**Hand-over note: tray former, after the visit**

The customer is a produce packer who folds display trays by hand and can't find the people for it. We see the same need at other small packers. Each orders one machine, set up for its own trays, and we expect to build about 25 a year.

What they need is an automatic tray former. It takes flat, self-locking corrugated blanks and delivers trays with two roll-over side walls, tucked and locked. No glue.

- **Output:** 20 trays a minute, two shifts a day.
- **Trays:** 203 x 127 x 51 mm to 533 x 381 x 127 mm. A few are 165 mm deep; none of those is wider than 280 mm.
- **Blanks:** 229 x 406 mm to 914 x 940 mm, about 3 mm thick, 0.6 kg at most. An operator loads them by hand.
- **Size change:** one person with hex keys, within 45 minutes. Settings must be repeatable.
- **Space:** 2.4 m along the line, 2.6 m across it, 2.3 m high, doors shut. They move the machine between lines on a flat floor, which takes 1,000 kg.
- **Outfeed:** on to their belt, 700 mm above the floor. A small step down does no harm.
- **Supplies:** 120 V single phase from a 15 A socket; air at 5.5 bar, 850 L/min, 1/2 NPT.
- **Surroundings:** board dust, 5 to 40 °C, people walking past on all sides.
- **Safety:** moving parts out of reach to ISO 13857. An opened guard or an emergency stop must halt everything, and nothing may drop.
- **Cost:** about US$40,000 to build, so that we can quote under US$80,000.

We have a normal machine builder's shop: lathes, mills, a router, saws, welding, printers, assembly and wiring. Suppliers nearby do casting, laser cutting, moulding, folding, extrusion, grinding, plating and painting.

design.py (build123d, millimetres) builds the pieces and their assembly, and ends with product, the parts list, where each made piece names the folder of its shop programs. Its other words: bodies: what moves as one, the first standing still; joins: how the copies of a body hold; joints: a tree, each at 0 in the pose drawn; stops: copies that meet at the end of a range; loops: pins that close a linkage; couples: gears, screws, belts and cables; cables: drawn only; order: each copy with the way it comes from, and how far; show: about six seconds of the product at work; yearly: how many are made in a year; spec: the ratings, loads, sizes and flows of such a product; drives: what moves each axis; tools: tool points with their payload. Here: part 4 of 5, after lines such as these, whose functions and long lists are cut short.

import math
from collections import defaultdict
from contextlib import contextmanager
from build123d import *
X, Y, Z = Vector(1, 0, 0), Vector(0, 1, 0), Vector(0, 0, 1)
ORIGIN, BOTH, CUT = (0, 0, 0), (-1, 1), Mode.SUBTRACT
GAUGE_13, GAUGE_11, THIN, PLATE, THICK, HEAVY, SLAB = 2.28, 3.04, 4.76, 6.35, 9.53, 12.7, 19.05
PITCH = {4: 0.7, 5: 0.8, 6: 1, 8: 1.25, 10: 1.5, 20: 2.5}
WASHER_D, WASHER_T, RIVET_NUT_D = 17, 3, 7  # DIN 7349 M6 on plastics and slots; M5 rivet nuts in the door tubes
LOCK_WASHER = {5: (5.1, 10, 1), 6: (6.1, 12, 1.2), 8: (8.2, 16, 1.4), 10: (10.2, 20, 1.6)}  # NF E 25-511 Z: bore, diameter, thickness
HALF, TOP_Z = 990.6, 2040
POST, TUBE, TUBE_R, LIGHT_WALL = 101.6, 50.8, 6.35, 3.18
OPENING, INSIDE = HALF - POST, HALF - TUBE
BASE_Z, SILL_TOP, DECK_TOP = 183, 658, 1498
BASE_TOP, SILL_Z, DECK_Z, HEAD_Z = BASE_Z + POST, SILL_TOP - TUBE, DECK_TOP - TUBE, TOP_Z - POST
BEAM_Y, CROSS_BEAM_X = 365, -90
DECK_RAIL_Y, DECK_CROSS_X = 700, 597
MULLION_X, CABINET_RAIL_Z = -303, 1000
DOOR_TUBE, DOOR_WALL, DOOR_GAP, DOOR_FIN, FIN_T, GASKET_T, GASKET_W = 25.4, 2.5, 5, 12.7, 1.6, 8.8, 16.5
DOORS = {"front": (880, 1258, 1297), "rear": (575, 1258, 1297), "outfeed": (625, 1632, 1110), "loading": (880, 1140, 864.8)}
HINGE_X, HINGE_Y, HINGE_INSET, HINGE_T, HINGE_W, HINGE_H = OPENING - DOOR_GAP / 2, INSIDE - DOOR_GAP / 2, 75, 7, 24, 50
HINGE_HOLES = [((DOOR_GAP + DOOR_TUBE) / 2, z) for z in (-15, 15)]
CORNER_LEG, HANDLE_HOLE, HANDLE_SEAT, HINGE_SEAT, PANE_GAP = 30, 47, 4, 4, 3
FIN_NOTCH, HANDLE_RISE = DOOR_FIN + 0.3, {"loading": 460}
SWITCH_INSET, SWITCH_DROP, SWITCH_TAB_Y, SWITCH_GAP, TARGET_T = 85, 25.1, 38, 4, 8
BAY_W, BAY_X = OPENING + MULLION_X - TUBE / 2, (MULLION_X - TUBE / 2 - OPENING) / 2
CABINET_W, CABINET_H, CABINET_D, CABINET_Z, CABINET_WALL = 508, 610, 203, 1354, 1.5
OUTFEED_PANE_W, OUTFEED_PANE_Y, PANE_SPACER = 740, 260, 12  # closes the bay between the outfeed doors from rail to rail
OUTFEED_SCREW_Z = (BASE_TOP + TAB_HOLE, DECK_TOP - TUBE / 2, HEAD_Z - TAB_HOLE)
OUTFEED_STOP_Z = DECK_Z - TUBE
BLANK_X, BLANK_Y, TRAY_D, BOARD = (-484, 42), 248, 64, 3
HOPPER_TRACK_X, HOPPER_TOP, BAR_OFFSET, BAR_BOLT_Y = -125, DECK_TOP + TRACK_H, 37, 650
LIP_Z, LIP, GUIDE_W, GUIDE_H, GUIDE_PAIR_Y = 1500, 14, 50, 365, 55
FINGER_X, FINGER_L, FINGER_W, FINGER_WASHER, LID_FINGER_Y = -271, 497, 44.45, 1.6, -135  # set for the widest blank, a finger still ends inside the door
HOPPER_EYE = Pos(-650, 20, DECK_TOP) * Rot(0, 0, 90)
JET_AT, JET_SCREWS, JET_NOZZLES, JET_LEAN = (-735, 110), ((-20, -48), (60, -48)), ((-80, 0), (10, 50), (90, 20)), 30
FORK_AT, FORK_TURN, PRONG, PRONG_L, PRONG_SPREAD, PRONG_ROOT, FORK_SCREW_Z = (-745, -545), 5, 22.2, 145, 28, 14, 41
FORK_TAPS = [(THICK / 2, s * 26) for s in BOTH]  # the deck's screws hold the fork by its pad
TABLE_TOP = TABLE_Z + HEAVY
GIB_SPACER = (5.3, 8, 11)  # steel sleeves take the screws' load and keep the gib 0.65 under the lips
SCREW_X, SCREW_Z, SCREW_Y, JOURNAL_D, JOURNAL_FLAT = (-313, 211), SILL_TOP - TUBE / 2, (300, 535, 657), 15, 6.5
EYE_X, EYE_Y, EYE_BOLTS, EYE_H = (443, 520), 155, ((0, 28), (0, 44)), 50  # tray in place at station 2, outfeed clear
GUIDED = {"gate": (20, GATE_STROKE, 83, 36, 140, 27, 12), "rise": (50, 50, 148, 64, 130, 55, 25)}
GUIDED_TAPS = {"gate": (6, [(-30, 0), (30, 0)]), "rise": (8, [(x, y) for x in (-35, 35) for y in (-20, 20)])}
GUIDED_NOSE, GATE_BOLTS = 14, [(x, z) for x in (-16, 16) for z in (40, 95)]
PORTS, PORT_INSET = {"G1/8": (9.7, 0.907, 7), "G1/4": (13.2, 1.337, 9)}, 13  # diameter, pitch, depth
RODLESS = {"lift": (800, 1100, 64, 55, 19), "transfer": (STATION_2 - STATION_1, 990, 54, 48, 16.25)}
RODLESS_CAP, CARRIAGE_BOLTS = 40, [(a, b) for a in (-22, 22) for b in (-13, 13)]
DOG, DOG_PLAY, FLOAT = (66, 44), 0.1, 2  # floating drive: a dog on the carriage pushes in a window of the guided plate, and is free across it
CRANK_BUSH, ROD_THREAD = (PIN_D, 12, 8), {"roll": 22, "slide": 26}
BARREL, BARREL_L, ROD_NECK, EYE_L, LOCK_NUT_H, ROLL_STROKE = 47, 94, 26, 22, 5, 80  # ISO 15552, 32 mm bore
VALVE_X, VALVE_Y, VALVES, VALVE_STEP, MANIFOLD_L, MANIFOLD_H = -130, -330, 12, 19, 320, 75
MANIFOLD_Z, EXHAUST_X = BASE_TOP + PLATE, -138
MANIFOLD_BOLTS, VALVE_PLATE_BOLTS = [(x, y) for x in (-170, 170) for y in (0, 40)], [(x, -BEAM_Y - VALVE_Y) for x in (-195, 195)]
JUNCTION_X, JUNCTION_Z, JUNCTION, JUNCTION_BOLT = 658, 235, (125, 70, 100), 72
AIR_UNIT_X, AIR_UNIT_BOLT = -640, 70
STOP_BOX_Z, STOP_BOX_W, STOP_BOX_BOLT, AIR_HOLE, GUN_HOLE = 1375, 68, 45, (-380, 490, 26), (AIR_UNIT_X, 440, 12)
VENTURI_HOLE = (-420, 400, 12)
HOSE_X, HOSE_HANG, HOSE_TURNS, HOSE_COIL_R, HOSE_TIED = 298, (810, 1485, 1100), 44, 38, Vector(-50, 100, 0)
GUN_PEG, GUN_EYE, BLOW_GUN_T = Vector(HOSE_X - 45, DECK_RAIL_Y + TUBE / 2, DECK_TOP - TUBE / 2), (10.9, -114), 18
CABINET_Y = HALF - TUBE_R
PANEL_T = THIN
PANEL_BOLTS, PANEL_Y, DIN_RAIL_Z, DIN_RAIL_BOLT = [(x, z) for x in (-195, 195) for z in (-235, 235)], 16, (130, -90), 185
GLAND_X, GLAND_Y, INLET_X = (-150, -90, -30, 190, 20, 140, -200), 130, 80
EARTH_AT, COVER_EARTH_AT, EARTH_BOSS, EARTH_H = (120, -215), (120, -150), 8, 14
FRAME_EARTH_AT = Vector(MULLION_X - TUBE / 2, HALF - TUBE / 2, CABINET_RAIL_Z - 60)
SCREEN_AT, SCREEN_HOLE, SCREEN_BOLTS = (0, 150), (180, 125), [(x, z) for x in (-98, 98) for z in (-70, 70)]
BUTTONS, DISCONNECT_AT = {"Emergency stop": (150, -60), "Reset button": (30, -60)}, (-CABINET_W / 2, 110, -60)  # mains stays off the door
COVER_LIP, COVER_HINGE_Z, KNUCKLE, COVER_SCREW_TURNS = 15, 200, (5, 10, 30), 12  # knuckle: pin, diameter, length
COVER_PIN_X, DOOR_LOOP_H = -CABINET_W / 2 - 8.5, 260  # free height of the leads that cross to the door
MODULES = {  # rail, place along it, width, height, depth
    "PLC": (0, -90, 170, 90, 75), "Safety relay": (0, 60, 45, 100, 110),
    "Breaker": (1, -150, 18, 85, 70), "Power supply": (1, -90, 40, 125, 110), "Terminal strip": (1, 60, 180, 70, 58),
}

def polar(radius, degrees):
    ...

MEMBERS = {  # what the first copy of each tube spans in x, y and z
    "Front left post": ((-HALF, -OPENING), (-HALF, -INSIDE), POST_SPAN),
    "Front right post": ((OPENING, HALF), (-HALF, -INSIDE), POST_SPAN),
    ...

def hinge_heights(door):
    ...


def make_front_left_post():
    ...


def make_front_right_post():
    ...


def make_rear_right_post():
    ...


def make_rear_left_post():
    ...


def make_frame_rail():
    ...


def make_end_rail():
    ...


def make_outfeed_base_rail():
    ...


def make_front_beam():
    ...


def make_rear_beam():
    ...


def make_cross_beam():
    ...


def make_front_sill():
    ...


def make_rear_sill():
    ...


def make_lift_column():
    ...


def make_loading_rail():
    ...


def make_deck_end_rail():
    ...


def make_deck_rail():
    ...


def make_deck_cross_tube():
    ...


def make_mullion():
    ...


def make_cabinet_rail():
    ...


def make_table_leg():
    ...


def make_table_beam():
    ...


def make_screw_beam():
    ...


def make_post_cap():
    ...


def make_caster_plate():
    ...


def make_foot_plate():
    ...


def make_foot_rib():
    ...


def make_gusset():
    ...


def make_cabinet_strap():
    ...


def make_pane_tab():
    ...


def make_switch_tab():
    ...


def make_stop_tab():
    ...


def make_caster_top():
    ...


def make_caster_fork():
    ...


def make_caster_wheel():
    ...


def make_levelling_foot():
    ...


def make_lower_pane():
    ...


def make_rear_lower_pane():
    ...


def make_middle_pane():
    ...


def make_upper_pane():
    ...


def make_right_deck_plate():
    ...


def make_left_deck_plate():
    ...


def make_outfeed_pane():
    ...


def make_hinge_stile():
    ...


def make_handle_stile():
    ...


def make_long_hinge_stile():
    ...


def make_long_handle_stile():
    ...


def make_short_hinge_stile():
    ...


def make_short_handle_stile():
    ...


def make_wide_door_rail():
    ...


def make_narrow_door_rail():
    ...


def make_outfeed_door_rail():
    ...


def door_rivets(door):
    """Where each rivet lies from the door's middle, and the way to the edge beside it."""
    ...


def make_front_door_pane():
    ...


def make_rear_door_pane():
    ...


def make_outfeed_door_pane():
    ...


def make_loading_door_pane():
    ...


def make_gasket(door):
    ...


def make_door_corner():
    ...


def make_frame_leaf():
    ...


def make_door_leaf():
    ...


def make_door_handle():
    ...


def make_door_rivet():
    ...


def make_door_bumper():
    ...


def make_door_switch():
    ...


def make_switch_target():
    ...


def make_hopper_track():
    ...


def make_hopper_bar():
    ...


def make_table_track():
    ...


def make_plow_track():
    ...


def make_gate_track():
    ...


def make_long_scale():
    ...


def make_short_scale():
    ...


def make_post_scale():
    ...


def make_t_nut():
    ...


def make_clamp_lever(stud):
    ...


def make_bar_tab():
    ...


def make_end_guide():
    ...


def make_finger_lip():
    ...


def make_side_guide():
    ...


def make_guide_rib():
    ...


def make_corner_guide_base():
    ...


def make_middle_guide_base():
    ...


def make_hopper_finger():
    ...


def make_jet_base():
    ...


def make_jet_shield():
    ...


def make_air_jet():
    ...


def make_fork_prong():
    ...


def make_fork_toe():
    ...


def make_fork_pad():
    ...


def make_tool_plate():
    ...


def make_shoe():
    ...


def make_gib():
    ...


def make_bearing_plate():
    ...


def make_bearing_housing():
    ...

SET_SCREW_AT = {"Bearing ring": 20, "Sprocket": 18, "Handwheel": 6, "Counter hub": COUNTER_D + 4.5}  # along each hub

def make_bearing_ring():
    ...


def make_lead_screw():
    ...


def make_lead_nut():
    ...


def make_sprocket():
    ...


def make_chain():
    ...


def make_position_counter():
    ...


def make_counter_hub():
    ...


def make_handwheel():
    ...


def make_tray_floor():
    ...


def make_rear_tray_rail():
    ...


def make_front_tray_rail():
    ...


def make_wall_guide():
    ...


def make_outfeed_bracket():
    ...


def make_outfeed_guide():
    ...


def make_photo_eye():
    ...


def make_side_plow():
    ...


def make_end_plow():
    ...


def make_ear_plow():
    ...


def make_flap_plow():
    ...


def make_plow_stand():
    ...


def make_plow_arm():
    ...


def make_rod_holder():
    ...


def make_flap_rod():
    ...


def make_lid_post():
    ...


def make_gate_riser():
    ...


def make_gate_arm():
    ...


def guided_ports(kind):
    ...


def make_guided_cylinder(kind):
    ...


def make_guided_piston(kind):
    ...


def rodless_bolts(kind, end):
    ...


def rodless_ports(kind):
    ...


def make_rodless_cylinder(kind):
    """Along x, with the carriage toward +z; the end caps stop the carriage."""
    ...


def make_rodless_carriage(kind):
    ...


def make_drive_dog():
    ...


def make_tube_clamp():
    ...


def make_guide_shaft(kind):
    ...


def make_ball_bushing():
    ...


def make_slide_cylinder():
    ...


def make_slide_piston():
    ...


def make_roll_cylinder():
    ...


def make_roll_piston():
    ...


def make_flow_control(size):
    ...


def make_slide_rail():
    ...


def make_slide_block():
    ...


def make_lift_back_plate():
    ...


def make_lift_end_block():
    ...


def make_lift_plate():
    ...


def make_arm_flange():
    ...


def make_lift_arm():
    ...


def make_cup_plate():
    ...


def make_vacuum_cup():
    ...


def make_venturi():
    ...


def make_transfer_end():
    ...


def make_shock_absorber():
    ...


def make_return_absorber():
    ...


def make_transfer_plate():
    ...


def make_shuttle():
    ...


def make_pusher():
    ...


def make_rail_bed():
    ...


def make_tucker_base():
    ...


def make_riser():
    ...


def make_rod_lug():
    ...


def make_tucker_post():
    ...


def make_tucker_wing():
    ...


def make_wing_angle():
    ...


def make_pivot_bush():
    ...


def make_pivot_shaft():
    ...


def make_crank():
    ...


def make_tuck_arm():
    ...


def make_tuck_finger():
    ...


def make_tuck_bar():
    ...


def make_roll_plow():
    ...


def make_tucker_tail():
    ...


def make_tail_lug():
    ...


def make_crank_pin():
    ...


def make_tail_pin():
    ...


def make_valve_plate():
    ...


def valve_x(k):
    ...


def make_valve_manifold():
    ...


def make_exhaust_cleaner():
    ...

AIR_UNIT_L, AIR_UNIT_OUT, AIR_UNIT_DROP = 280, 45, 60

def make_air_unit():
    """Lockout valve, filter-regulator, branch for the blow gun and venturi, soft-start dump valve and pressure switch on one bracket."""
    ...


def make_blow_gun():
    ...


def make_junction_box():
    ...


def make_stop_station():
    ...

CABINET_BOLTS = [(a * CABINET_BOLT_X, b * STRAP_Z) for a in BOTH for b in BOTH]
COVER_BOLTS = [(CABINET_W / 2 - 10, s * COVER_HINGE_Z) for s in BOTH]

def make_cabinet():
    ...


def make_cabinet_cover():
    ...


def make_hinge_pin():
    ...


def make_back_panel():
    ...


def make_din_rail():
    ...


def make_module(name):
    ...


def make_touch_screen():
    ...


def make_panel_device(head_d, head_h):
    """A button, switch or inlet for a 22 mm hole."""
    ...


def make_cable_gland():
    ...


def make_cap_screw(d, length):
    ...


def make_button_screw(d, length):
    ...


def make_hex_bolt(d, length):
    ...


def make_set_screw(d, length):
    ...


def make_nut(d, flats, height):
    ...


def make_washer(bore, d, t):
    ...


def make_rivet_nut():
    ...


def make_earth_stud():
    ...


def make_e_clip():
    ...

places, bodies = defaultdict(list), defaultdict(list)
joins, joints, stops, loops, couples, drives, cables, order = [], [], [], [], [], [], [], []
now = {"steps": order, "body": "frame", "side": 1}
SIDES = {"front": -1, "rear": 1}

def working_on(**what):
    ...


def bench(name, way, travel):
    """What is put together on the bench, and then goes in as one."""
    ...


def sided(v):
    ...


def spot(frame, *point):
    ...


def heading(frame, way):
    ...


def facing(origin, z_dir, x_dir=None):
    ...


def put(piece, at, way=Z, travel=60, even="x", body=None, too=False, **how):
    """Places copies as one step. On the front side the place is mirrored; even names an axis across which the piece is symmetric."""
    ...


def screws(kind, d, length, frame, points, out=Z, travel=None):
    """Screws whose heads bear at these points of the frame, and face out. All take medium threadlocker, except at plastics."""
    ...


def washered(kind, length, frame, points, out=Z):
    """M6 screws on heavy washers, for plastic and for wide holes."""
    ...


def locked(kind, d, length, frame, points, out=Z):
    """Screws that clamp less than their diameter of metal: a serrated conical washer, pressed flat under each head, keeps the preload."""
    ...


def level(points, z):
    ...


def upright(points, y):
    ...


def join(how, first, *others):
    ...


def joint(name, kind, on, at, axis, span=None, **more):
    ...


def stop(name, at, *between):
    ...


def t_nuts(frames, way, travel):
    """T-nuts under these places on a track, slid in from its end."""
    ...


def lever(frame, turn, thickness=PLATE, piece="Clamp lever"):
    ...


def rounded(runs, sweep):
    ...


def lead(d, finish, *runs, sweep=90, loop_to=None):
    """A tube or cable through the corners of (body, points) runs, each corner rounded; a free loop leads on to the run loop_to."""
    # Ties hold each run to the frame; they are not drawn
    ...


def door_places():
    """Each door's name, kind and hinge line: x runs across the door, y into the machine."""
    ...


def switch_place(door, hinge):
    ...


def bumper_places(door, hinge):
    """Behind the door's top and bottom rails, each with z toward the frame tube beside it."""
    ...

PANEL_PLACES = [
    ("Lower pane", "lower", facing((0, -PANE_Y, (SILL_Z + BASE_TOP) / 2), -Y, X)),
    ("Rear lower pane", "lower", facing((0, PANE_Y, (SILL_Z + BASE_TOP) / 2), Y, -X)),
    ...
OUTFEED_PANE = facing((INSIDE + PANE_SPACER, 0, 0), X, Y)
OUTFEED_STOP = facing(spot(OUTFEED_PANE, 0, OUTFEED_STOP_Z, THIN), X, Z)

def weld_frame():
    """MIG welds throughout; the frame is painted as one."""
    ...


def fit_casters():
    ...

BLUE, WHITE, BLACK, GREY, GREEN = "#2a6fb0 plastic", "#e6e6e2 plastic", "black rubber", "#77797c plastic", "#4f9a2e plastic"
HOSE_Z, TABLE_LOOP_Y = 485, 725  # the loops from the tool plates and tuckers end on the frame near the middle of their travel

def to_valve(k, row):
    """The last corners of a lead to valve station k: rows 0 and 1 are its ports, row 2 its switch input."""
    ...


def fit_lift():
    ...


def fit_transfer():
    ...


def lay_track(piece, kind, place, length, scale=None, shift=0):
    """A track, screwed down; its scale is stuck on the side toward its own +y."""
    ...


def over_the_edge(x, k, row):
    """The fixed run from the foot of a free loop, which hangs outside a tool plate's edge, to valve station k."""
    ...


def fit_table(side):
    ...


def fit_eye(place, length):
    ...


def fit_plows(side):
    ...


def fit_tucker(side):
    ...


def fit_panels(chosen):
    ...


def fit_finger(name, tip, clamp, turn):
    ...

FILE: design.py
def fit_hopper():
    fit_panels(PANEL_PLACES[4:])
    bars = [(x + s * BAR_OFFSET, s) for x, s in zip(BLANK_X, BOTH)]
    for side, s in SIDES.items():
        with working_on(side=s):
            lay_track("Hopper track", "hopper", Pos(HOPPER_TRACK_X, DECK_RAIL_Y, DECK_TOP), 12, "Long scale")
            for x in (bars[0][0], FINGER_X, bars[1][0]):
                t_nuts([Pos(x, DECK_RAIL_Y, HOPPER_TOP)], X, 530 - x)
            fit_finger(f"{side} finger", Pos(FINGER_X, BLANK_Y, 0) * Rot(0, 0, -90), Pos(FINGER_X, DECK_RAIL_Y, HOPPER_TOP), 90 - 80 * s)
    corner_y = BLANK_Y - GUIDE_W / 2
    for (x, end), label in zip(bars, ("left", "right")):
        nuts = sorted([-BAR_BOLT_Y, -corner_y, 0, corner_y, BAR_BOLT_Y] + [LID_FINGER_Y] * (end > 0))
        with bench(f"{label} hopper bar", Z, 40):
            put("Hopper bar", Pos(x, 0, DECK_TOP) * Rot(0, 0, 90))
            for y in nuts:
                t_nuts([Pos(x, y, HOPPER_TOP)], Y, DECK_RAIL_Y - y)
        for s in BOTH:
            tab = Pos(x, s * DECK_RAIL_Y, HOPPER_TOP) * Rot(0, 0, 90 - 90 * s)
            put("Bar tab", tab)
            screws("Cap screw", 8, 20, tab, [(0, BAR_BOLT_Y - DECK_RAIL_Y, PLATE)])
            lever(tab, 95 - 75 * s)
        inward = Rot(0, 0, 90 + 90 * end)
        for s in (-1, 0, 1):
            base = Pos(x, s * corner_y, HOPPER_TOP) * inward
            with bench(f"{label} guide {s + 2}", Z, 40):  # TIG welded
                foot = put("Corner guide base" if s else "Middle guide base", base)
                guides = put("End guide", [base * Pos(BAR_OFFSET, y, LIP_Z - HOPPER_TOP) for y in ((0,) if s else (-GUIDE_PAIR_Y, GUIDE_PAIR_Y))], X * -end)
                join("weld", foot, *guides)
                for guide, k in zip(guides, () if s else BOTH):
                    join("weld", put("Guide rib", base * Pos(BAR_OFFSET - GAUGE_13, k * GUIDE_PAIR_Y, PLATE)), guide, foot)
                if s:
                    place = Pos(x - end * (BAR_OFFSET - GAUGE_13 + GUIDE_W / 2), s * BLANK_Y, LIP_Z - GAUGE_13) * Rot(0, 0, 90 - 90 * s)
                    join("weld", put("Side guide", place, Y * s), *guides)
            lever(base, 90 - 90 * end + (25 * s or 50))
    fit_finger("lid finger", Pos(BLANK_X[1], LID_FINGER_Y, 0) * Rot(0, 0, 180), Pos(bars[1][0], LID_FINGER_Y, HOPPER_TOP), 15)
    stand = Pos(*JET_AT, DECK_TOP)
    with bench("jet stand", Z, 30):  # TIG welded
        join("weld", put("Jet base", stand), put("Jet shield", stand * Pos(-30, 15, THICK) * Rot(0, 0, 180) * Rot(0, -JET_LEAN, 0)))
    screws("Button screw", 6, 25, stand, level(JET_SCREWS, THICK))
    put("Lock nut", [stand * facing(p, -Z) for p in level(JET_SCREWS, -THIN)], -Z, 15)
    put("Air jet", [stand * Pos(*p, THICK) for p in JET_NOZZLES], Z, 12)
    tops = [spot(stand, *p, THICK + 160) for p in JET_NOZZLES]
    for a, b, rise in ((tops[0], tops[1], 160), (tops[1], tops[2], 130)):
        lead(6, BLUE, ("frame", [a + X * 3.2, a + X * 3.2 + Z * rise, b - X * 3.2 + Z * rise, b - X * 3.2]))
    down = [(-870, 880, 1580), (-870, 880, 540), (-600, 560, 520)]
    lead(6, BLUE, ("frame", [tops[0] - X * 3.2, tops[0] - X * 3.2 + Z * 150, (-830, 400, 1800), *down, (VALVE_X + valve_x(8), 560, HOSE_Z + 12), *to_valve(8, 0)]))
    drop = (JET_AT[0] - 125, 870)  # the eye's lead goes round the jet stand, 20 clear of its edges
    lead(4, GREY, ("frame", [*fit_eye(HOPPER_EYE, 8), *level([(drop[0], HOPPER_EYE.position.Y), drop], DECK_TOP + 10), (*drop, 525), (-600, 545, 505),
                             (VALVE_X + valve_x(8), 545, HOSE_Z - 12), *to_valve(8, 2)]))
    fork = Pos(*FORK_AT, DECK_TOP) * Rot(0, 0, FORK_TURN)
    with bench("spare fork", Z, 30):  # MIG welded
        pad = put("Fork pad", fork * Pos(THICK / 2, 0, 0))
        for s in BOTH:
            line = fork * Pos(0, s * PRONG_ROOT, 0) * Rot(0, 0, -s * PRONG_SPREAD)
            prong = put("Fork prong", line * facing(Z * PRONG, -X, Y * -s))
            join("weld", prong, pad, put("Fork toe", line * Pos(-PRONG_L - THICK / 2, 0, 0)))
        screws("Cap screw", 6, 30, fork, [Z * FORK_SCREW_Z], -X)
    for seat in level(FORK_TAPS, -THIN):  # from the front, under the deck rail
        for piece, under in (("Lock washer M5", 0), ("Cap screw M5x16", LOCK_WASHER[5][2])):
            put(piece, fork * facing(seat, -Z) * Pos(0, 0, under), path=[[0, 0, -70], [0, -500, 0]])


def fit_valves():
    shelf = Pos(VALVE_X, VALVE_Y, BASE_TOP)
    put("Valve plate", shelf)
    screws("Cap screw", 6, 14, shelf, level(VALVE_PLATE_BOLTS, PLATE))
    put("Valve manifold", shelf * Pos(0, 0, PLATE))
    screws("Cap screw", 5, 12, shelf, level(MANIFOLD_BOLTS, PLATE + 6))
    put("Exhaust cleaner", shelf * Pos(EXHAUST_X, 10, PLATE + MANIFOLD_H - 12), Z, 20)
    box = Pos(JUNCTION_X, -BEAM_Y - TUBE / 2, JUNCTION_Z)
    put("Junction box", box, -Y)
    screws("Button screw", 5, 8, box, [(s * JUNCTION_BOLT, -2, 0) for s in BOTH], -Y)
    entry = spot(box, -25, -32, JUNCTION[2] / 2 - 1.5)
    lead(28, BLACK, ("frame", [(VALVE_X + MANIFOLD_L / 2, -BEAM_Y, 325), (90, -BEAM_Y, 325), (200, -400, 490), (entry.X, entry.Y, 445), entry]), sweep=130)


def fit_stop(station, length):
    put("Stop station", station, heading(station, Z))
    screws("Button screw", 5, length, station, [(0, s * STOP_BOX_BOLT, 2) for s in BOTH])


def fit_outfeed_pane():
    rows = [[(s * OUTFEED_PANE_Y, z) for s in BOTH] for z in OUTFEED_SCREW_Z]
    put("Pane spacer", [OUTFEED_PANE * Pos(p) for p in level(rows[1], -PANE_SPACER)], X, 20)
    with bench("outfeed guard", X, 130):
        put("Outfeed pane", OUTFEED_PANE)
        fit_stop(OUTFEED_STOP, 16)
        for piece, depth in (("Washer M5", THIN), ("Lock nut M5", THIN + 1)):
            put(piece, [OUTFEED_STOP * facing((0, s * STOP_BOX_BOLT, -depth), -Z) for s in BOTH], -X, 15)
    washered("Black screw", 16, OUTFEED_PANE, level(rows[0] + rows[2], THIN))
    washered("Cap screw", 30, OUTFEED_PANE, level(rows[1], THIN))


def fit_cabinet():
    box = Pos(BAY_X, CABINET_Y, CABINET_Z)
    panel, cover = box * Pos(0, PANEL_Y, 0), box * Pos(0, CABINET_D, 0)
    cabinet = put("Cabinet", box, Y)
    locked("Button screw", 8, 12, box, upright(CABINET_BOLTS, CABINET_WALL), Y)

    def through_wall(piece, nut, place):
        put(piece, place, heading(place, Z), 45)
        put(nut, place * Pos(0, 0, -CABINET_WALL) * Rot(180, 0, 0), heading(place, -Z), 45)

    for x in GLAND_X:
        through_wall("Cable gland", "Gland nut", box * facing((x, GLAND_Y, -CABINET_H / 2), -Z))
    through_wall("Mains inlet", "Ring nut", box * facing((INLET_X, GLAND_Y, -CABINET_H / 2), -Z))
    with bench("control panel", Y, CABINET_D + 20):
        put("Back panel", panel)
        rails = put("DIN rail", [panel * Pos(0, PANEL_T, z) for z in DIN_RAIL_Z], Y)
        locked("Button screw", 5, 8, panel, [(s * DIN_RAIL_BOLT, PANEL_T + 1, z) for s in BOTH for z in DIN_RAIL_Z], Y)
        put("Earth stud", panel * facing((EARTH_AT[0], PANEL_T, EARTH_AT[1]), Y), Y, 10)
        for name, (rail, x, *_) in MODULES.items():
            join("snap", put(name, panel * Pos(x, PANEL_T, DIN_RAIL_Z[rail]), Y, 20), rails[rail])
    locked("Button screw", 6, 16, panel, upright(PANEL_BOLTS, PANEL_T), Y)
    through_wall("Disconnect", "Ring nut", box * facing(DISCONNECT_AT, -X))
    with working_on(body="cabinet door"), bench("cabinet cover", Y, 60):
        door = put("Cabinet cover", cover)
        put("Earth stud", cover * facing((COVER_EARTH_AT[0], -EARTH_BOSS, COVER_EARTH_AT[1]), -Y), -Y, 20)
        screen = cover * Pos(SCREEN_AT[0], CABINET_WALL, SCREEN_AT[1])
        put("Touch screen", screen, Y)
        screws("Cap screw", 4, 8, screen, upright(SCREEN_BOLTS, -CABINET_WALL), -Y)
        for name, (x, z) in BUTTONS.items():
            through_wall(name, "Ring nut", cover * facing((x, CABINET_WALL, z), Y))
    hinge = cover * Pos(COVER_PIN_X, -COVER_LIP, 0)
    join("press", cabinet, *put("Hinge pin", [hinge * Pos(0, 0, s * COVER_HINGE_Z + KNUCKLE[2]) for s in BOTH], Z, 70))
    undone = {f"{label} cabinet screw": 360 * COVER_SCREW_TURNS for label in ("lower", "upper")}
    for (name, angle), seat in zip(undone.items(), upright(COVER_BOLTS, CABINET_WALL)):
        with working_on(body=name):
            screws("Button screw", 6, 12, cover, [seat], Y)
        joint(name, "screw", "frame", spot(cover, seat), Y, (0, angle), pitch=PITCH[6], comes_out=True)
    joint("cabinet door", "hinge", "frame", hinge.position, Z, (0, 180), after=undone)
    for end in (0, 180):
        stop("cabinet door", end, door, cabinet)
    air = Pos(AIR_UNIT_X, HALF, SCREW_Z)
    put("Air unit", air, Y)
    locked("Button screw", 6, 12, air, [(s * AIR_UNIT_BOLT, 4, 0) for s in BOTH], Y)


def wire_up():
    box, floor = Pos(BAY_X, CABINET_Y, CABINET_Z), -CABINET_H / 2
    face = PANEL_Y + PANEL_T

    def terminal(module, x, s):
        """A clamp on the top (s = 1) or underside of a module, and the way out of it."""
        rail, middle, _, h, _ = MODULES[module]
        return [spot(box, middle + x, face + y, DIN_RAIL_Z[rail] + s * (h / 2 + z)) for y, z in ((16, 0), (16, 35), (118, 35))]

    def wire(a, b, finish=BLACK):
        lead(5, finish, ("frame", a + b[::-1]), sweep=25)

    def to_door(a, at, depth, finish, z):
        """Crosses to the door in a slack bow close to the hinge line, which twists and straightens as the door opens."""
        x, rim, y, top = 14 - CABINET_W / 2, CABINET_D - 10, CABINET_D - 60, z + DOOR_LOOP_H
        on_door = [(x + 16, rim - 22, top), (x, rim, top + 20), (x, rim, top + 65), (x + 60, y, top + 65),
                   (at[0], y, top + 65), (at[0], y, at[1]), (at[0], CABINET_D + CABINET_WALL - depth, at[1])]
        in_box = [(x + 80, y, z - 65), (x, rim, z - 65), (x, rim, z - 20), (x + 16, rim - 22, z)]
        lead(5, finish, ("frame", a + [spot(box, p) for p in in_box]), sweep=20, loop_to=("cabinet door", [spot(box, p) for p in on_door]))

    disconnect = [spot(box, Vector(DISCONNECT_AT) + X * x) for x in (40, 70)]
    inlet = [spot(box, INLET_X, GLAND_Y, floor + z) for z in (40, 80)]
    wire(inlet, disconnect + [(disconnect[1].X, disconnect[1].Y, inlet[1].Z)])
    earth = [spot(box, EARTH_AT[0], face + y, EARTH_AT[1]) for y in (EARTH_H, 60)]
    wire(inlet, earth, GREEN)
    to_door(earth, COVER_EARTH_AT, CABINET_WALL + EARTH_BOSS + EARTH_H, GREEN, -200)
    wire(disconnect, terminal("Breaker", 0, 1))
    wire(terminal("Breaker", 0, -1)[:2], terminal("Power supply", 0, -1)[:2])
    wire(terminal("Power supply", 0, 1)[:2], terminal("Terminal strip", -75, 1)[:2], BLUE)
    for module, x, to in (("PLC", 40, -50), ("PLC", 70, -25), ("Safety relay", 0, 30)):
        wire(terminal(module, x, -1)[:2], terminal("Terminal strip", to, 1)[:2], BLUE)
    to_door(terminal("PLC", 0, 1), SCREEN_AT, 35, GREY, -40)
    to_door(terminal("Safety relay", 15, -1), BUTTONS["Emergency stop"], 40, GREY, -70)
    to_door(terminal("Safety relay", -15, -1), BUTTONS["Reset button"], 40, GREY, -100)

    def from_gland(k, inward=True):
        x = BAY_X + GLAND_X[k]
        run = terminal("Terminal strip", 24 * k - 72, -1)[:2] + [spot(box, GLAND_X[k], GLAND_Y, floor + z) for z in (70, -130)]
        return run + [(x, HALF + 35, run[-1].Z), *level([(x, HALF + 35), (x, OPENING)], CABINET_RAIL_Z + 38)] * inward

    entry = Vector(JUNCTION_X + 35, -BEAM_Y - 58, JUNCTION_Z + JUNCTION[2] / 2 - 1.5)
    lead(10, GREY, ("frame", from_gland(0) + [(-872, 915, 920), *level([(-872, 915), (-780, 430), (entry.X, 430), (entry.X, -290)], BASE_TOP + 15),
                                              entry + Z * 90, entry]), sweep=55)
    stop_box, outside = Vector(-HALF - 28, 20, STOP_BOX_Z + 34), HALF + 16
    round_the_post = level([(-INSIDE, outside), (-outside, outside), (-outside, 200), (stop_box.X, stop_box.Y)], DECK_Z + TUBE / 2)
    lead(6, GREY, ("frame", from_gland(1, False) + [(-INSIDE, outside, 940), *round_the_post, stop_box]), sweep=30)
    solenoid = Vector(AIR_UNIT_X + 35, HALF + AIR_UNIT_OUT, SCREW_Z + 10)
    lead(6, GREY, ("frame", from_gland(2, False) + [solenoid + Z * 120, solenoid]), sweep=45)
    plugs = {name: [spot(switch_place(door, hinge), 0, SWITCH_TAB_Y + PLATE + y, 0) for y in (35, 85)] for name, door, hinge in door_places()}
    high, low, wall, post = HEAD_Z + 20, DECK_Z - 5, INSIDE - 5, 4 - OPENING
    chain = (("rear left", [(MULLION_X, wall, 1170), (MULLION_X, wall, high), (100, wall, high)]), ("rear right", []),
             ("outfeed rear", level([(500, wall), (wall, wall), (wall, 520)], high)), ("outfeed front", level([(OPENING, 300), (OPENING, -300)], high)),
             ("front right", level([(wall, -520), (wall, -wall), (200, -wall)], high)), ("front left", []),
             ("loading front", [(-200, -wall, high), (post, -wall, high), (post, -wall, low), (post, -260, low)]))
    outfeed_stop = [OUTFEED_STOP.position, (-post, 0, OUTFEED_STOP_Z), (-post, 80, low), (-post, wall, low)]
    lead(6, GREY, ("frame", [*outfeed_stop, *level([(-post, wall), (post, wall)], high + 10),
                             (post + 8, wall - 8, 1100), *from_gland(6)[::-1]]), sweep=30)
    run = from_gland(3)
    for door, via in chain:
        lead(6, GREY, ("frame", run + via + plugs[door + " door"][::-1]), sweep=35)
        run = plugs[door + " door"]
    lead(6, GREY, ("frame", [*plugs["loading rear door"], (post, 260, low), (post, wall, low), (post, wall, 1100), *from_gland(4)[::-1]]), sweep=30)
    lead(6, GREY, ("frame", earth + from_gland(5)[2:] + [FRAME_EARTH_AT - p for p in ((110, 70, 0), X * 70, X * EARTH_H)]), sweep=30)

    outlet = Vector(AIR_UNIT_X + AIR_UNIT_L / 2, HALF + AIR_UNIT_OUT, SCREW_Z - AIR_UNIT_DROP)
    x, z, _ = AIR_HOLE
    supply = Vector(VALVE_X - 60, VALVE_Y + 55, MANIFOLD_Z + 30)
    lead(16, BLUE, ("frame", [outlet, outlet + X * 60, outlet + (60, 130, 15), (x, outlet.Y + 130, z), (x, 850, z), (supply.X, 500, supply.Z), supply]), sweep=70)
    # The venturi's valve is fed ahead of the dump valve, so that the cups hold their blank at every stop
    x, z, _ = VENTURI_HOLE
    branch = Vector(AIR_UNIT_X, HALF + AIR_UNIT_OUT + 32, SCREW_Z - AIR_UNIT_DROP)
    feed, outer = Vector(VALVE_X + valve_x(1), supply.Y, supply.Z), branch + Y * 55
    lead(8, BLUE, ("frame", [branch, outer, (outer.X, outer.Y, z), (x, outer.Y, z), (x, 850, z), (feed.X, 500, feed.Z), feed]), sweep=50)
    coil_hose()


def coil_hose():
    """The blow gun's hose branches off ahead of the dump valve. It is tied back to the rear sill, clear of the tucker, and the gun hangs on a peg."""
    reach, (start, crest, end), (x, z, _) = 90, HOSE_HANG, GUN_HOLE
    lengths = (crest - start, math.pi * reach, crest - end)
    foot, y = Vector(HOSE_X - HOSE_COIL_R, DECK_RAIL_Y + reach, start - 40) + HOSE_TIED, HALF + AIR_UNIT_OUT
    feed = [(x, y, SCREW_Z - AIR_UNIT_DROP - 22), *level([(x, y), (x, INSIDE - 5), (foot.X, INSIDE - 5)], z), (foot.X, INSIDE - 5, foot.Z)]
    marks = [mark[1:] for mark in rounded([("frame", feed)], 45)]
    for k in range(2, 4 * HOSE_TURNS + 3):  # both tails leave the coil along its tangent
        s = sum(lengths) * k / (4 * HOSE_TURNS)
        out = Vector(0, *polar(1, 180 * min(max((s - lengths[0]) / lengths[1], 0), 1)))
        centre = Vector(HOSE_X, DECK_RAIL_Y, min(start + s, crest, end + sum(lengths) - s)) + out * reach + HOSE_TIED * max(1 - s / lengths[0], 0)
        across, round_it = [X * a + out * b for a, b in (polar(1, 90 * k), polar(1, 90 * k + 90))]
        marks.append((centre + across * HOSE_COIL_R, round_it + X.cross(out) * 0.15))
    put("Lock nut", facing(GUN_PEG, Y), Y, 15)
    peg = screws("Cap screw", 6, 30, Pos(GUN_PEG), [Y * 23], Y)
    gun = Pos(GUN_PEG + (0, 17, -2.5)) * Rot(0, 180, 0) * Pos(-GUN_EYE[0], 0, -GUN_EYE[1])
    join("rests", put("Blow gun", gun, path=[[0, 0, 2.5], [0, 60, 0]]), *peg)
    marks += [(Vector(HOSE_X - HOSE_COIL_R, DECK_RAIL_Y - 15, end - 30), Y), (Vector(gun.position.X, gun.position.Y, end + 30), Z), (gun.position, Z)]
    cables.append({"d": 9, "finish": "#c42a3a plastic", "through": [["frame", sided(p), sided(way.normalized())] for p, way in marks]})


def hang_door(name, door, hinge):
    w, h, _ = DOORS[door]
    length, width = {"outfeed": "Long ", "loading": "Short "}.get(door, ""), {"outfeed": "Outfeed", "rear": "Narrow"}.get(door, "Wide")
    centre = hinge * Pos((DOOR_GAP + w) / 2, DOOR_TUBE / 2, 0)
    across, up, out = (w - DOOR_TUBE) / 2, (h - DOOR_TUBE) / 2, heading(hinge, -Y)
    knuckles, switch = [hinge * Pos(0, 0, z) for z in hinge_heights(door)], switch_place(door, hinge)
    grip = Pos(0, 0, HANDLE_RISE.get(door, 0)) * hinge * Pos(DOOR_GAP / 2 + w - DOOR_TUBE / 2, 0, 0)
    bumpers, stiles = put("Door bumper", [place * facing(ORIGIN, -Y) for place in bumper_places(door, hinge)], out, 10), []

    def stile(kind, frame, seats):
        tube = put(f"{length}{kind} stile".capitalize(), frame * Pos(-across, 0, 0))
        stiles.append(tube)
        for nut in put("Rivet nut", [facing(seat, out) for seat in seats], out, 15):
            join("crimp", nut, tube)
        return [join("press", put("Door corner", frame * Pos(-across, 0, s * up) * Rot(0, 45 + 45 * s, 0), heading(frame, Z * s)), tube) for s in BOTH]

    with working_on(body=name), bench(name, out, 60):
        near = stile("hinge", centre, [spot(knuckle, x, 0, z) for knuckle in knuckles for x, z in HINGE_HOLES])
        rails = put(f"{width} door rail", [centre * Pos(0, 0, s * up) * Rot(0, 90 * s, 0) for s in BOTH], heading(hinge, X))
        with bench(name + " glazing", heading(hinge, X), w):
            put(f"{door.title()} door pane", centre * Rot(90, 0, 0))
            put(f"{door.title()} gasket", centre * Rot(90, 0, 0), in_place="wound")  # a strip pushed on round the edge
        with bench(name + " stile", heading(hinge, X), 60):
            far = stile("handle", centre * Rot(0, 180, 0), [spot(grip, 0, 0, s * HANDLE_HOLE) for s in BOTH])
        for rail, a, b in zip(rails, near, reversed(far)):
            join("press", rail, a, b)
        seats = [centre * facing((p.X, -GASKET_T / 2 - FIN_T, p.Y), -Y) for p, _ in door_rivets(door)]
        for rivet, (_, edge) in zip(put("Door rivet", seats, out, 16), door_rivets(door)):
            join("crimp", rivet, stiles[edge.X > 0] if edge.X else rails[edge.Y > 0])
        put("Door handle", grip, out)
        screws("Black screw", 5, 16, grip, [(0, -HANDLE_SEAT, s * HANDLE_HOLE) for s in BOTH], -Y)
        seat = switch * facing((0, DOOR_TUBE, 0), Y)
        join("crimp", put("Rivet nut", seat, -out, 15), rails[heading(hinge, Z).Z > 0])
        put("Switch target", seat, -out, 15)
    leaves = put("Frame leaf", knuckles, out, 30), put("Door leaf", knuckles, body=name, too=True)
    for s, body, screw in ((-1, "frame", 10), (1, name, 16)):
        with working_on(body=body):
            screws("Black screw", 5, screw, hinge, [(s * x, -HINGE_SEAT, z + dz) for z in hinge_heights(door) for x, dz in HINGE_HOLES], -Y)
    opens = 105 if name == "rear left door" else 180
    joint(name, "hinge", "frame", spot(hinge, 0, -HINGE_T, 0), heading(hinge, -Z), (0, opens))
    stop(name, 0, rails[heading(hinge, Z).Z > 0], bumpers[1])  # the switch's magnet draws the door on to its bumpers, across an air gap
    if opens == 180:
        stop(name, opens, leaves[1][0], leaves[0][0])


def assemble():
    weld_frame()
    fit_casters()
    fit_valves()
    fit_lift()
    fit_transfer()
    for side, s in SIDES.items():
        with working_on(side=s):
            fit_table(side)
            with working_on(body=f"{side} table"):
                for x in EYE_X if s > 0 else ():
                    start = fit_eye(Pos(x, EYE_Y, TABLE_TOP), 12)
                    lead(4, GREY, (now["body"], start + level([(x, 300), (x, 620)], TABLE_TOP + 16)), loop_to=over_the_edge(x, 9, 2))
                fit_plows(side)
                fit_tucker(side)
    fit_hopper()
    for _, door, hinge in door_places():
        put("Door switch", switch_place(door, hinge) * facing((0, SWITCH_TAB_Y + PLATE, 0), Y), heading(hinge, Y), 14)
    put("Earth stud", facing(FRAME_EARTH_AT, -X), -X, 10)
    fit_panels(PANEL_PLACES[:4])
    fit_outfeed_pane()
    fit_stop(facing((-HALF, 0, STOP_BOX_Z), -X, Y), 8)
    fit_cabinet()
    wire_up()
    for place in door_places():
        hang_door(*place)


assemble()


def copies(name, piece):
    return [place * piece for place in places[name]]


if __name__ == "__main__":
    assembly = Compound(children=[
        *copies("Front left post", make_front_left_post()),  # Front left post
        *copies("Frame rail", make_frame_rail()),  # Frame rail
        *copies("Front right post", make_front_right_post()),  # Front right post
        *copies("Outfeed base rail", make_outfeed_base_rail()),  # Outfeed base rail
        *copies("Rear right post", make_rear_right_post()),  # Rear right post
        *copies("Rear left post", make_rear_left_post()),  # Rear left post
        *copies("End rail", make_end_rail()),  # End rail
        *copies("Front beam", make_front_beam()),  # Front beam
        *copies("Rear beam", make_rear_beam()),  # Rear beam
        *copies("Cross beam", make_cross_beam()),  # Cross beam
        *copies("Front sill", make_front_sill()),  # Front sill
        *copies("Rear sill", make_rear_sill()),  # Rear sill
        *copies("Lift column", make_lift_column()),  # Lift column
        *copies("Table leg", make_table_leg()),  # Table leg
        *copies("Table beam", make_table_beam()),  # Table beam
        *copies("Screw beam", make_screw_beam()),  # Screw beam
        *copies("Mullion", make_mullion()),  # Mullion
        *copies("Cabinet rail", make_cabinet_rail()),  # Cabinet rail
        *copies("Loading rail", make_loading_rail()),  # Loading rail
        *copies("Deck end rail", make_deck_end_rail()),  # Deck end rail
        *copies("Deck rail", make_deck_rail()),  # Deck rail
        *copies("Deck cross tube", make_deck_cross_tube()),  # Deck cross tube
        *copies("Post cap", make_post_cap()),  # Post cap
        *copies("Caster plate", make_caster_plate()),  # Caster plate
        *copies("Foot plate", make_foot_plate()),  # Foot plate
        *copies("Foot rib", make_foot_rib()),  # Foot rib
        *copies("Gusset", make_gusset()),  # Gusset
        *copies("Cabinet strap", make_cabinet_strap()),  # Cabinet strap
        *copies("Pane tab", make_pane_tab()),  # Pane tab
        *copies("Switch tab", make_switch_tab()),  # Switch tab
        *copies("Stop tab", make_stop_tab()),  # Stop tab
        *copies("Caster top", make_caster_top()),  # Caster top
        *copies("Caster fork", make_caster_fork()),  # Caster fork
        *copies("Caster wheel", make_caster_wheel()),  # Caster wheel
        *copies("Hex bolt M10x20", make_hex_bolt(10, 20)),  # Hex bolt M10x20
        *copies("Lock washer M5", make_washer(*LOCK_WASHER[5])),  # Lock washer M5
        *copies("Lock washer M6", make_washer(*LOCK_WASHER[6])),  # Lock washer M6
        *copies("Lock washer M8", make_washer(*LOCK_WASHER[8])),  # Lock washer M8
        *copies("Lock washer M10", make_washer(*LOCK_WASHER[10])),  # Lock washer M10
        *copies("Levelling foot", make_levelling_foot()),  # Levelling foot
        *copies("Nut M20", make_nut(20, 30, 10)),  # Nut M20
        *copies("Valve plate", make_valve_plate()),  # Valve plate
        *copies("Cap screw M6x14", make_cap_screw(6, 14)),  # Cap screw M6x14
        *copies("Valve manifold", make_valve_manifold()),  # Valve manifold
        *copies("Cap screw M5x12", make_cap_screw(5, 12)),  # Cap screw M5x12
        *copies("Exhaust cleaner", make_exhaust_cleaner()),  # Exhaust cleaner
        *copies("Junction box", make_junction_box()),  # Junction box
        *copies("Button screw M5x8", make_button_screw(5, 8)),  # Button screw M5x8
        *copies("Lift back plate", make_lift_back_plate()),  # Lift back plate
        *copies("Cap screw M6x20", make_cap_screw(6, 20)),  # Cap screw M6x20
        *copies("Lift cylinder", make_rodless_cylinder("lift")),  # Lift cylinder
        *copies("Lift carriage", make_rodless_carriage("lift")),  # Lift carriage
        *copies("Lift end block", make_lift_end_block()),  # Lift end block
        *copies("Lift shaft", make_guide_shaft("lift")),  # Lift shaft
        *copies("Ball bushing", make_ball_bushing()),  # Ball bushing
        *copies("Cap screw M6x30", make_cap_screw(6, 30)),  # Cap screw M6x30
        *copies("Cap screw M8x35", make_cap_screw(8, 35)),  # Cap screw M8x35
        *copies("Flow control", make_flow_control("G1/8")),  # Flow control
        *copies("Large flow control", make_flow_control("G1/4")),  # Large flow control
        *copies("Drive dog", make_drive_dog()),  # Drive dog
        *copies("Tube clamp", make_tube_clamp()),  # Tube clamp
        *copies("Arm flange", make_arm_flange()),  # Arm flange
        *copies("Cap screw M8x30", make_cap_screw(8, 30)),  # Cap screw M8x30
        *copies("Lift arm", make_lift_arm()),  # Lift arm
        *copies("Lift plate", make_lift_plate()),  # Lift plate
        *copies("Cup plate", make_cup_plate()),  # Cup plate
        *copies("Cap screw M6x25", make_cap_screw(6, 25)),  # Cap screw M6x25
        *copies("Venturi", make_venturi()),  # Venturi
        *copies("Cap screw M4x35", make_cap_screw(4, 35)),  # Cap screw M4x35
        *copies("Vacuum cup", make_vacuum_cup()),  # Vacuum cup
        *copies("Transfer cylinder", make_rodless_cylinder("transfer")),  # Transfer cylinder
        *copies("Transfer carriage", make_rodless_carriage("transfer")),  # Transfer carriage
        *copies("Transfer end", make_transfer_end()),  # Transfer end
        *copies("Transfer shaft", make_guide_shaft("transfer")),  # Transfer shaft
        *copies("Cap screw M8x20", make_cap_screw(8, 20)),  # Cap screw M8x20
        *copies("Shock absorber", make_shock_absorber()),  # Shock absorber
        *copies("Return absorber", make_return_absorber()),  # Return absorber
        *copies("Washer", make_washer(6.4, WASHER_D, WASHER_T)),  # Washer
        *copies("Cap screw M6x16", make_cap_screw(6, 16)),  # Cap screw M6x16
        *copies("Rise cylinder", make_guided_cylinder("rise")),  # Rise cylinder
        *copies("Rise piston", make_guided_piston("rise")),  # Rise piston
        *copies("Transfer plate", make_transfer_plate()),  # Transfer plate
        *copies("Shuttle", make_shuttle()),  # Shuttle
        *copies("Pusher", make_pusher()),  # Pusher
        *copies("Table track", make_table_track()),  # Table track
        *copies("Short scale", make_short_scale()),  # Short scale
        *copies("T nut", make_t_nut()),  # T nut
        *copies("Gib", make_gib()),  # Gib
        *copies("Button screw M8x12", make_button_screw(8, 12)),  # Button screw M8x12
        *copies("Button screw M8x16", make_button_screw(8, 16)),  # Button screw M8x16
        *copies("Lead nut", make_lead_nut()),  # Lead nut
        *copies("Lead screw", make_lead_screw()),  # Lead screw
        *copies("Sprocket", make_sprocket()),  # Sprocket
        *copies("Set screw M5x8", make_set_screw(5, 8)),  # Set screw M5x8
        *copies("Bearing plate", make_bearing_plate()),  # Bearing plate
        *copies("Bearing housing", make_bearing_housing()),  # Bearing housing
        *copies("Bearing ring", make_bearing_ring()),  # Bearing ring
        *copies("Set screw M5x6", make_set_screw(5, 6)),  # Set screw M5x6
        *copies("Position counter", make_position_counter()),  # Position counter
        *copies("Counter hub", make_counter_hub()),  # Counter hub
        *copies("Handwheel", make_handwheel()),  # Handwheel
        *copies("Chain", make_chain()),  # Chain
        *copies("Shoe", make_shoe()),  # Shoe
        *copies("Gib spacer", make_washer(*GIB_SPACER)),  # Gib spacer
        *copies("Tool plate", make_tool_plate()),  # Tool plate
        *copies("Button screw M5x30", make_button_screw(5, 30)),  # Button screw M5x30
        *copies("Button screw M6x25", make_button_screw(6, 25)),  # Button screw M6x25
        *copies("Long clamp lever", make_clamp_lever(32)),  # Long clamp lever
        *copies("Tray floor", make_tray_floor()),  # Tray floor
        *copies("Wall guide", make_wall_guide()),  # Wall guide
        *copies("Front tray rail", make_front_tray_rail()),  # Front tray rail
        *copies("Button screw M6x20", make_button_screw(6, 20)),  # Button screw M6x20
        *copies("Outfeed bracket", make_outfeed_bracket()),  # Outfeed bracket
        *copies("Lock nut", make_nut(6, 10, 7)),  # Lock nut
        *copies("Outfeed guide", make_outfeed_guide()),  # Outfeed guide
        *copies("Button screw M5x12", make_button_screw(5, 12)),  # Button screw M5x12
        *copies("Side plow", make_side_plow()),  # Side plow
        *copies("Washer M5", make_washer(5.3, 10, 1)),  # Washer M5
        *copies("Plow track", make_plow_track()),  # Plow track
        *copies("Cap screw M5x16", make_cap_screw(5, 16)),  # Cap screw M5x16
        *copies("Gate track", make_gate_track()),  # Gate track
        *copies("Plow stand", make_plow_stand()),  # Plow stand
        *copies("Plow arm", make_plow_arm()),  # Plow arm
        *copies("End plow", make_end_plow()),  # End plow
        *copies("Ear plow", make_ear_plow()),  # Ear plow
        *copies("Rod holder", make_rod_holder()),  # Rod holder
        *copies("Flap rod", make_flap_rod()),  # Flap rod
        *copies("Set screw M6x20", make_set_screw(6, 20)),  # Set screw M6x20
        *copies("Clamp lever", make_clamp_lever(20)),  # Clamp lever
        *copies("Gate riser", make_gate_riser()),  # Gate riser
        *copies("Gate cylinder", make_guided_cylinder("gate")),  # Gate cylinder
        *copies("Gate piston", make_guided_piston("gate")),  # Gate piston
        *copies("Cap screw M5x45", make_cap_screw(5, 45)),  # Cap screw M5x45
        *copies("Gate arm", make_gate_arm()),  # Gate arm
        *copies("Flap plow", make_flap_plow()),  # Flap plow
        *copies("Rail bed", make_rail_bed()),  # Rail bed
        *copies("Slide rail", make_slide_rail()),  # Slide rail
        *copies("Cap screw M5x20", make_cap_screw(5, 20)),  # Cap screw M5x20
        *copies("Slide block", make_slide_block()),  # Slide block
        *copies("Slide cylinder", make_slide_cylinder()),  # Slide cylinder
        *copies("Slide piston", make_slide_piston()),  # Slide piston
        *copies("Rod nut", make_nut(10, 16, LOCK_NUT_H)),  # Rod nut
        *copies("Rod lug", make_rod_lug()),  # Rod lug
        *copies("Riser", make_riser()),  # Riser
        *copies("Tucker base", make_tucker_base()),  # Tucker base
        *copies("Cap screw M5x55", make_cap_screw(5, 55)),  # Cap screw M5x55
        *copies("Tucker post", make_tucker_post()),  # Tucker post
        *copies("Tucker wing", make_tucker_wing()),  # Tucker wing
        *copies("Pivot bush", make_pivot_bush()),  # Pivot bush
        *copies("Wing angle", make_wing_angle()),  # Wing angle
        *copies("Button screw M6x16", make_button_screw(6, 16)),  # Button screw M6x16
        *copies("Pivot shaft", make_pivot_shaft()),  # Pivot shaft
        *copies("Crank", make_crank()),  # Crank
        *copies("Crank bush", make_washer(*CRANK_BUSH)),  # Crank bush
        *copies("Post scale", make_post_scale()),  # Post scale
        *copies("Tucker tail", make_tucker_tail()),  # Tucker tail
        *copies("Tail lug", make_tail_lug()),  # Tail lug
        *copies("Roll cylinder", make_roll_cylinder()),  # Roll cylinder
        *copies("Roll piston", make_roll_piston()),  # Roll piston

        *copies("Tail pin", make_tail_pin()),  # Tail pin
        *copies("E clip", make_e_clip()),  # E clip
        *copies("Crank pin", make_crank_pin()),  # Crank pin
        *copies("Tuck arm", make_tuck_arm()),  # Tuck arm
        *copies("Tuck finger", make_tuck_finger()),  # Tuck finger
        *copies("Tuck bar", make_tuck_bar()),  # Tuck bar
        *copies("Button screw M6x12", make_button_screw(6, 12)),  # Button screw M6x12
        *copies("Roll plow", make_roll_plow()),  # Roll plow
        *copies("Lid post", make_lid_post()),  # Lid post
        *copies("Cap screw M8x25", make_cap_screw(8, 25)),  # Cap screw M8x25
        *copies("Rear tray rail", make_rear_tray_rail()),  # Rear tray rail
        *copies("Photo eye", make_photo_eye()),  # Photo eye
        *copies("Left deck plate", make_left_deck_plate()),  # Left deck plate
        *copies("Black screw M6x16", make_button_screw(6, 16)),  # Black screw M6x16
        *copies("Right deck plate", make_right_deck_plate()),  # Right deck plate
        *copies("Hopper track", make_hopper_track()),  # Hopper track
        *copies("Long scale", make_long_scale()),  # Long scale
        *copies("Hopper finger", make_hopper_finger()),  # Hopper finger
        *copies("Finger lip", make_finger_lip()),  # Finger lip
        *copies("Washer M8", make_washer(8.4, 16, FINGER_WASHER)),  # Washer M8
        *copies("Finger clamp lever", make_clamp_lever(25)),  # Finger clamp lever
        *copies("Hopper bar", make_hopper_bar()),  # Hopper bar
        *copies("Bar tab", make_bar_tab()),  # Bar tab
        *copies("Corner guide base", make_corner_guide_base()),  # Corner guide base
        *copies("End guide", make_end_guide()),  # End guide
        *copies("Side guide", make_side_guide()),  # Side guide
        *copies("Middle guide base", make_middle_guide_base()),  # Middle guide base
        *copies("Guide rib", make_guide_rib()),  # Guide rib
        *copies("Jet base", make_jet_base()),  # Jet base
        *copies("Jet shield", make_jet_shield()),  # Jet shield
        *copies("Air jet", make_air_jet()),  # Air jet
        *copies("Fork pad", make_fork_pad()),  # Fork pad
        *copies("Fork prong", make_fork_prong()),  # Fork prong
        *copies("Fork toe", make_fork_toe()),  # Fork toe
        *copies("Door switch", make_door_switch()),  # Door switch
        *copies("Lower pane", make_lower_pane()),  # Lower pane
        *copies("Rear lower pane", make_rear_lower_pane()),  # Rear lower pane
        *copies("Middle pane", make_middle_pane()),  # Middle pane
        *copies("Upper pane", make_upper_pane()),  # Upper pane
        *copies("Outfeed pane", make_outfeed_pane()),  # Outfeed pane
        *copies("Pane spacer", make_washer(6.4, WASHER_D, PANE_SPACER)),  # Pane spacer
        *copies("Earth stud", make_earth_stud()),  # Earth stud
        *copies("Cabinet", make_cabinet()),  # Cabinet
        *copies("Cable gland", make_cable_gland()),  # Cable gland
        *copies("Gland nut", make_nut(20, 26, 6)),  # Gland nut
        *copies("Mains inlet", make_panel_device(28, 24)),  # Mains inlet
        *copies("Ring nut", make_nut(22, 28, 6)),  # Ring nut
        *copies("Back panel", make_back_panel()),  # Back panel
        *copies("DIN rail", make_din_rail()),  # DIN rail
        *copies("PLC", make_module("PLC")),  # PLC
        *copies("Safety relay", make_module("Safety relay")),  # Safety relay
        *copies("Breaker", make_module("Breaker")),  # Breaker
        *copies("Power supply", make_module("Power supply")),  # Power supply
        *copies("Terminal strip", make_module("Terminal strip")),  # Terminal strip
        *copies("Cabinet cover", make_cabinet_cover()),  # Cabinet cover
        *copies("Hinge pin", make_hinge_pin()),  # Hinge pin
        *copies("Touch screen", make_touch_screen()),  # Touch screen
        *copies("Cap screw M4x8", make_cap_screw(4, 8)),  # Cap screw M4x8
        *copies("Emergency stop", make_panel_device(40, 32)),  # Emergency stop
        *copies("Reset button", make_panel_device(26, 14)),  # Reset button
        *copies("Disconnect", make_panel_device(48, 30)),  # Disconnect
        *copies("Button screw M5x16", make_button_screw(5, 16)),  # Button screw M5x16
        *copies("Lock nut M5", make_nut(5, 8, 6)),  # Lock nut M5
        *copies("Stop station", make_stop_station()),  # Stop station
        *copies("Air unit", make_air_unit()),  # Air unit
        *copies("Blow gun", make_blow_gun()),  # Blow gun
        *copies("Hinge stile", make_hinge_stile()),  # Hinge stile
        *copies("Rivet nut", make_rivet_nut()),  # Rivet nut
        *copies("Door corner", make_door_corner()),  # Door corner
        *copies("Door rivet", make_door_rivet()),  # Door rivet
        *copies("Wide door rail", make_wide_door_rail()),  # Wide door rail
        *copies("Front door pane", make_front_door_pane()),  # Front door pane
        *copies("Front gasket", make_gasket("front")),  # Front gasket
        *copies("Handle stile", make_handle_stile()),  # Handle stile
        *copies("Door handle", make_door_handle()),  # Door handle
        *copies("Door bumper", make_door_bumper()),  # Door bumper
        *copies("Black screw M5x16", make_button_screw(5, 16)),  # Black screw M5x16
        *copies("Switch target", make_switch_target()),  # Switch target
        *copies("Frame leaf", make_frame_leaf()),  # Frame leaf
        *copies("Door leaf", make_door_leaf()),  # Door leaf
        *copies("Black screw M5x10", make_button_screw(5, 10)),  # Black screw M5x10
        *copies("Long hinge stile", make_long_hinge_stile()),  # Long hinge stile
        *copies("Outfeed door rail", make_outfeed_door_rail()),  # Outfeed door rail
        *copies("Outfeed door pane", make_outfeed_door_pane()),  # Outfeed door pane
        *copies("Outfeed gasket", make_gasket("outfeed")),  # Outfeed gasket
        *copies("Long handle stile", make_long_handle_stile()),  # Long handle stile
        *copies("Narrow door rail", make_narrow_door_rail()),  # Narrow door rail
        *copies("Rear door pane", make_rear_door_pane()),  # Rear door pane
        *copies("Rear gasket", make_gasket("rear")),  # Rear gasket
        *copies("Short hinge stile", make_short_hinge_stile()),  # Short hinge stile
        *copies("Loading door pane", make_loading_door_pane()),  # Loading door pane
        *copies("Loading gasket", make_gasket("loading")),  # Loading gasket
        *copies("Short handle stile", make_short_handle_stile()),  # Short handle stile
    ])

STEEL, STAINLESS, ALUMINIUM, PROFILE = "mild steel S235", "stainless steel 304", "aluminium 6061-T6", "aluminium 6063-T6"
FRAME_PAINT, YELLOW_PAINT = "#3d3e40 paint", "#e0cd12 paint"
MADE = {
    (STEEL, FRAME_PAINT): [*MEMBERS, "Post cap", "Caster plate", "Foot plate", "Foot rib", "Gusset", "Cabinet strap", "Pane tab", "Switch tab", "Stop tab",
                           "Valve plate"],
    (STEEL, "#5f6062 paint"): ["Tool plate", "Transfer end"],
    (STEEL, YELLOW_PAINT): ["Tucker post", "Tucker wing", "Wing angle", "Crank", "Tuck arm", "Tuck finger", "Tuck bar", "Tucker tail", "Tail lug",
                            "Pivot shaft", "Fork prong", "Fork pad", "Fork toe"],
    (STEEL, "black paint"): ["Plow stand"],
    (STEEL, "zinc steel"): ["T nut", "Gib", "Back panel", "Drive dog"],
    ("stainless steel 303", "stainless steel"): ["Crank pin", "Tail pin"],
    (STAINLESS, "stainless steel"): ["End guide", "Side guide", "Guide rib", "Finger lip", "Hopper finger", "Corner guide base", "Middle guide base", "Bar tab",
                                     "Long scale", "Short scale", "Tray floor", "Side plow", "End plow", "Flap plow", "Plow arm", "Gate arm",
                                     "Flap rod", "Lid post", "Gate riser", "Ear plow", "Wall guide", "Post scale"],
    (ALUMINIUM, "aluminium"): ["Jet base", "Jet shield", "Bearing plate", "Front tray rail", "Rear tray rail", "Outfeed bracket", "Lift back plate",
                               "Lift end block", "Lift plate", "Arm flange", "Lift arm", "Cup plate", "Shuttle", "Tucker base"],
    (ALUMINIUM, "black anodised aluminium"): ["Rod holder", "Transfer plate", "Rail bed", "Riser", "Rod lug"],
    (ALUMINIUM, "#c6c2b2 paint"): ["Left deck plate", "Right deck plate"],
    (PROFILE, "aluminium"): ["Hopper track", "Hopper bar", "Table track", "Plow track", "Gate track", "Hinge stile", "Handle stile", "Long hinge stile",
                             "Long handle stile", "Short hinge stile", "Short handle stile", "Wide door rail", "Narrow door rail", "Outfeed door rail"],
    ("PC", "clear"): ["Lower pane", "Rear lower pane", "Middle pane", "Upper pane", "Outfeed pane", *[f"{door.title()} door pane" for door in DOORS]],
    ("acetal (POM)", "white plastic"): ["Pusher", "Roll plow", "Shoe"],
    ("acetal (POM)", "black plastic"): ["Outfeed guide"],
    ("phosphor bronze", "bronze"): ["Pivot bush"],
}


def threads(d, points, way, length, male=False, pitch=None):
    return [{"male": male, "d": d, "pitch": pitch or PITCH[d], "from": list(Vector(p)), "to": list(Vector(p) + way * length)} for p in points]


def ports(points, way, size="G1/8", male=False):
    d, pitch, depth = PORTS[size]
    return threads(d, points, way, depth - male, male, pitch)


def bought(name, finish, material, grams, *lists):
    return {"bought": name, "finish": finish, "material": material, "grams": grams, **({"threads": sum(lists, [])} if lists else {})}


def rodless_unit(kind, name, grams):
    half, top = RODLESS[kind][1] / 2, RODLESS[kind][3]
    return {
        f"{kind.title()} cylinder": bought(name, "aluminium", "aluminium", grams[0], ports(rodless_ports(kind), Y, "G1/4"),
                                           *[threads(6, rodless_bolts(kind, s), X * -s, 18) for s in BOTH]),
        f"{kind.title()} carriage": bought(name, "aluminium", "aluminium", grams[1], threads(6, level(CARRIAGE_BOLTS, top - FLOAT), -Z, 15)),
        f"{kind.title()} shaft": bought(f"hardened ground shaft 20 h6 x {2 * half:.0f}, ends tapped M8", "chrome", "steel", grams[2],
                                        *[threads(8, [(0, 0, s * half)], Z * -s, 22) for s in BOTH]),
    }


def guided_unit(kind, grams, *lists):
    (bore, stroke, _, _, length, _, _), (d, taps) = GUIDED[kind], GUIDED_TAPS[kind]
    name = f"guided pneumatic cylinder {bore} x {stroke} with two piston switches"
    return {
        f"{kind.title()} cylinder": bought(name, "aluminium", "aluminium", grams[0], ports(guided_ports(kind), -Y), *lists),
        f"{kind.title()} piston": bought(name, "chrome", "steel", grams[1], threads(d, level(taps, length + 2), Z, GUIDED_NOSE - 2)),
    }


def hub_thread(piece, radius):
    return threads(5, [(0, JOURNAL_D / 2, SET_SCREW_AT[piece])], Y, radius - JOURNAL_D / 2)


STANDARDS = {"Cap screw": "ISO4762", "Button screw": "ISO7380", "Black screw": "ISO7380", "Hex bolt": "ISO4017", "Set screw": "ISO4026"}
CASTER, HINGE = "swivel caster 127 mm with brake, 350 kg", "polyamide door hinge 48 x 50"
LEAD_SCREW, FLANGE_BEARING = "lead screw Tr20x4 with machined end and bronze flange nut", "flange ball bearing UFL002"
COUNTER = "mechanical position indicator, 4 mm a turn, hollow shaft 15"
SLIDE_CYLINDER = f"pneumatic cylinder ISO 15552 32 x 100 with rod thread lengthened to {ROD_THREAD['slide']}, foot mounts and two piston switches"
ROLL_CYLINDER = "pneumatic cylinder ISO 15552 32 x 80 with rear eye, rod clevis and two piston switches"
PANEL_THREAD = threads(22, [ORIGIN], -Z, 14, True, 1)
BOUGHT = {
    **{name: {"bought": f"{STANDARDS[kind]} {size}", "finish": "blackened steel" if kind in ("Black screw", "Set screw") else "zinc steel"}
       for name in places for kind, size in [name.rsplit(" ", 1) if " " in name else (name, "")] if kind in STANDARDS},
    "Nut M20": {"bought": "ISO4035 M20"},
    "Lock nut": {"bought": "ISO7040 M6"},
    "Lock nut M5": {"bought": "ISO7040 M5"},
    "Washer M5": {"bought": "ISO7089 M5"},
    "Washer M8": {"bought": "ISO7089 M8"},
    "Rod nut": {"bought": "ISO4035 M10x1.25"},
    "E clip": {"bought": "DIN6799 8"},
    "Washer": bought("heavy washer 6.4 x 17 x 3", "zinc steel", "steel", 5),
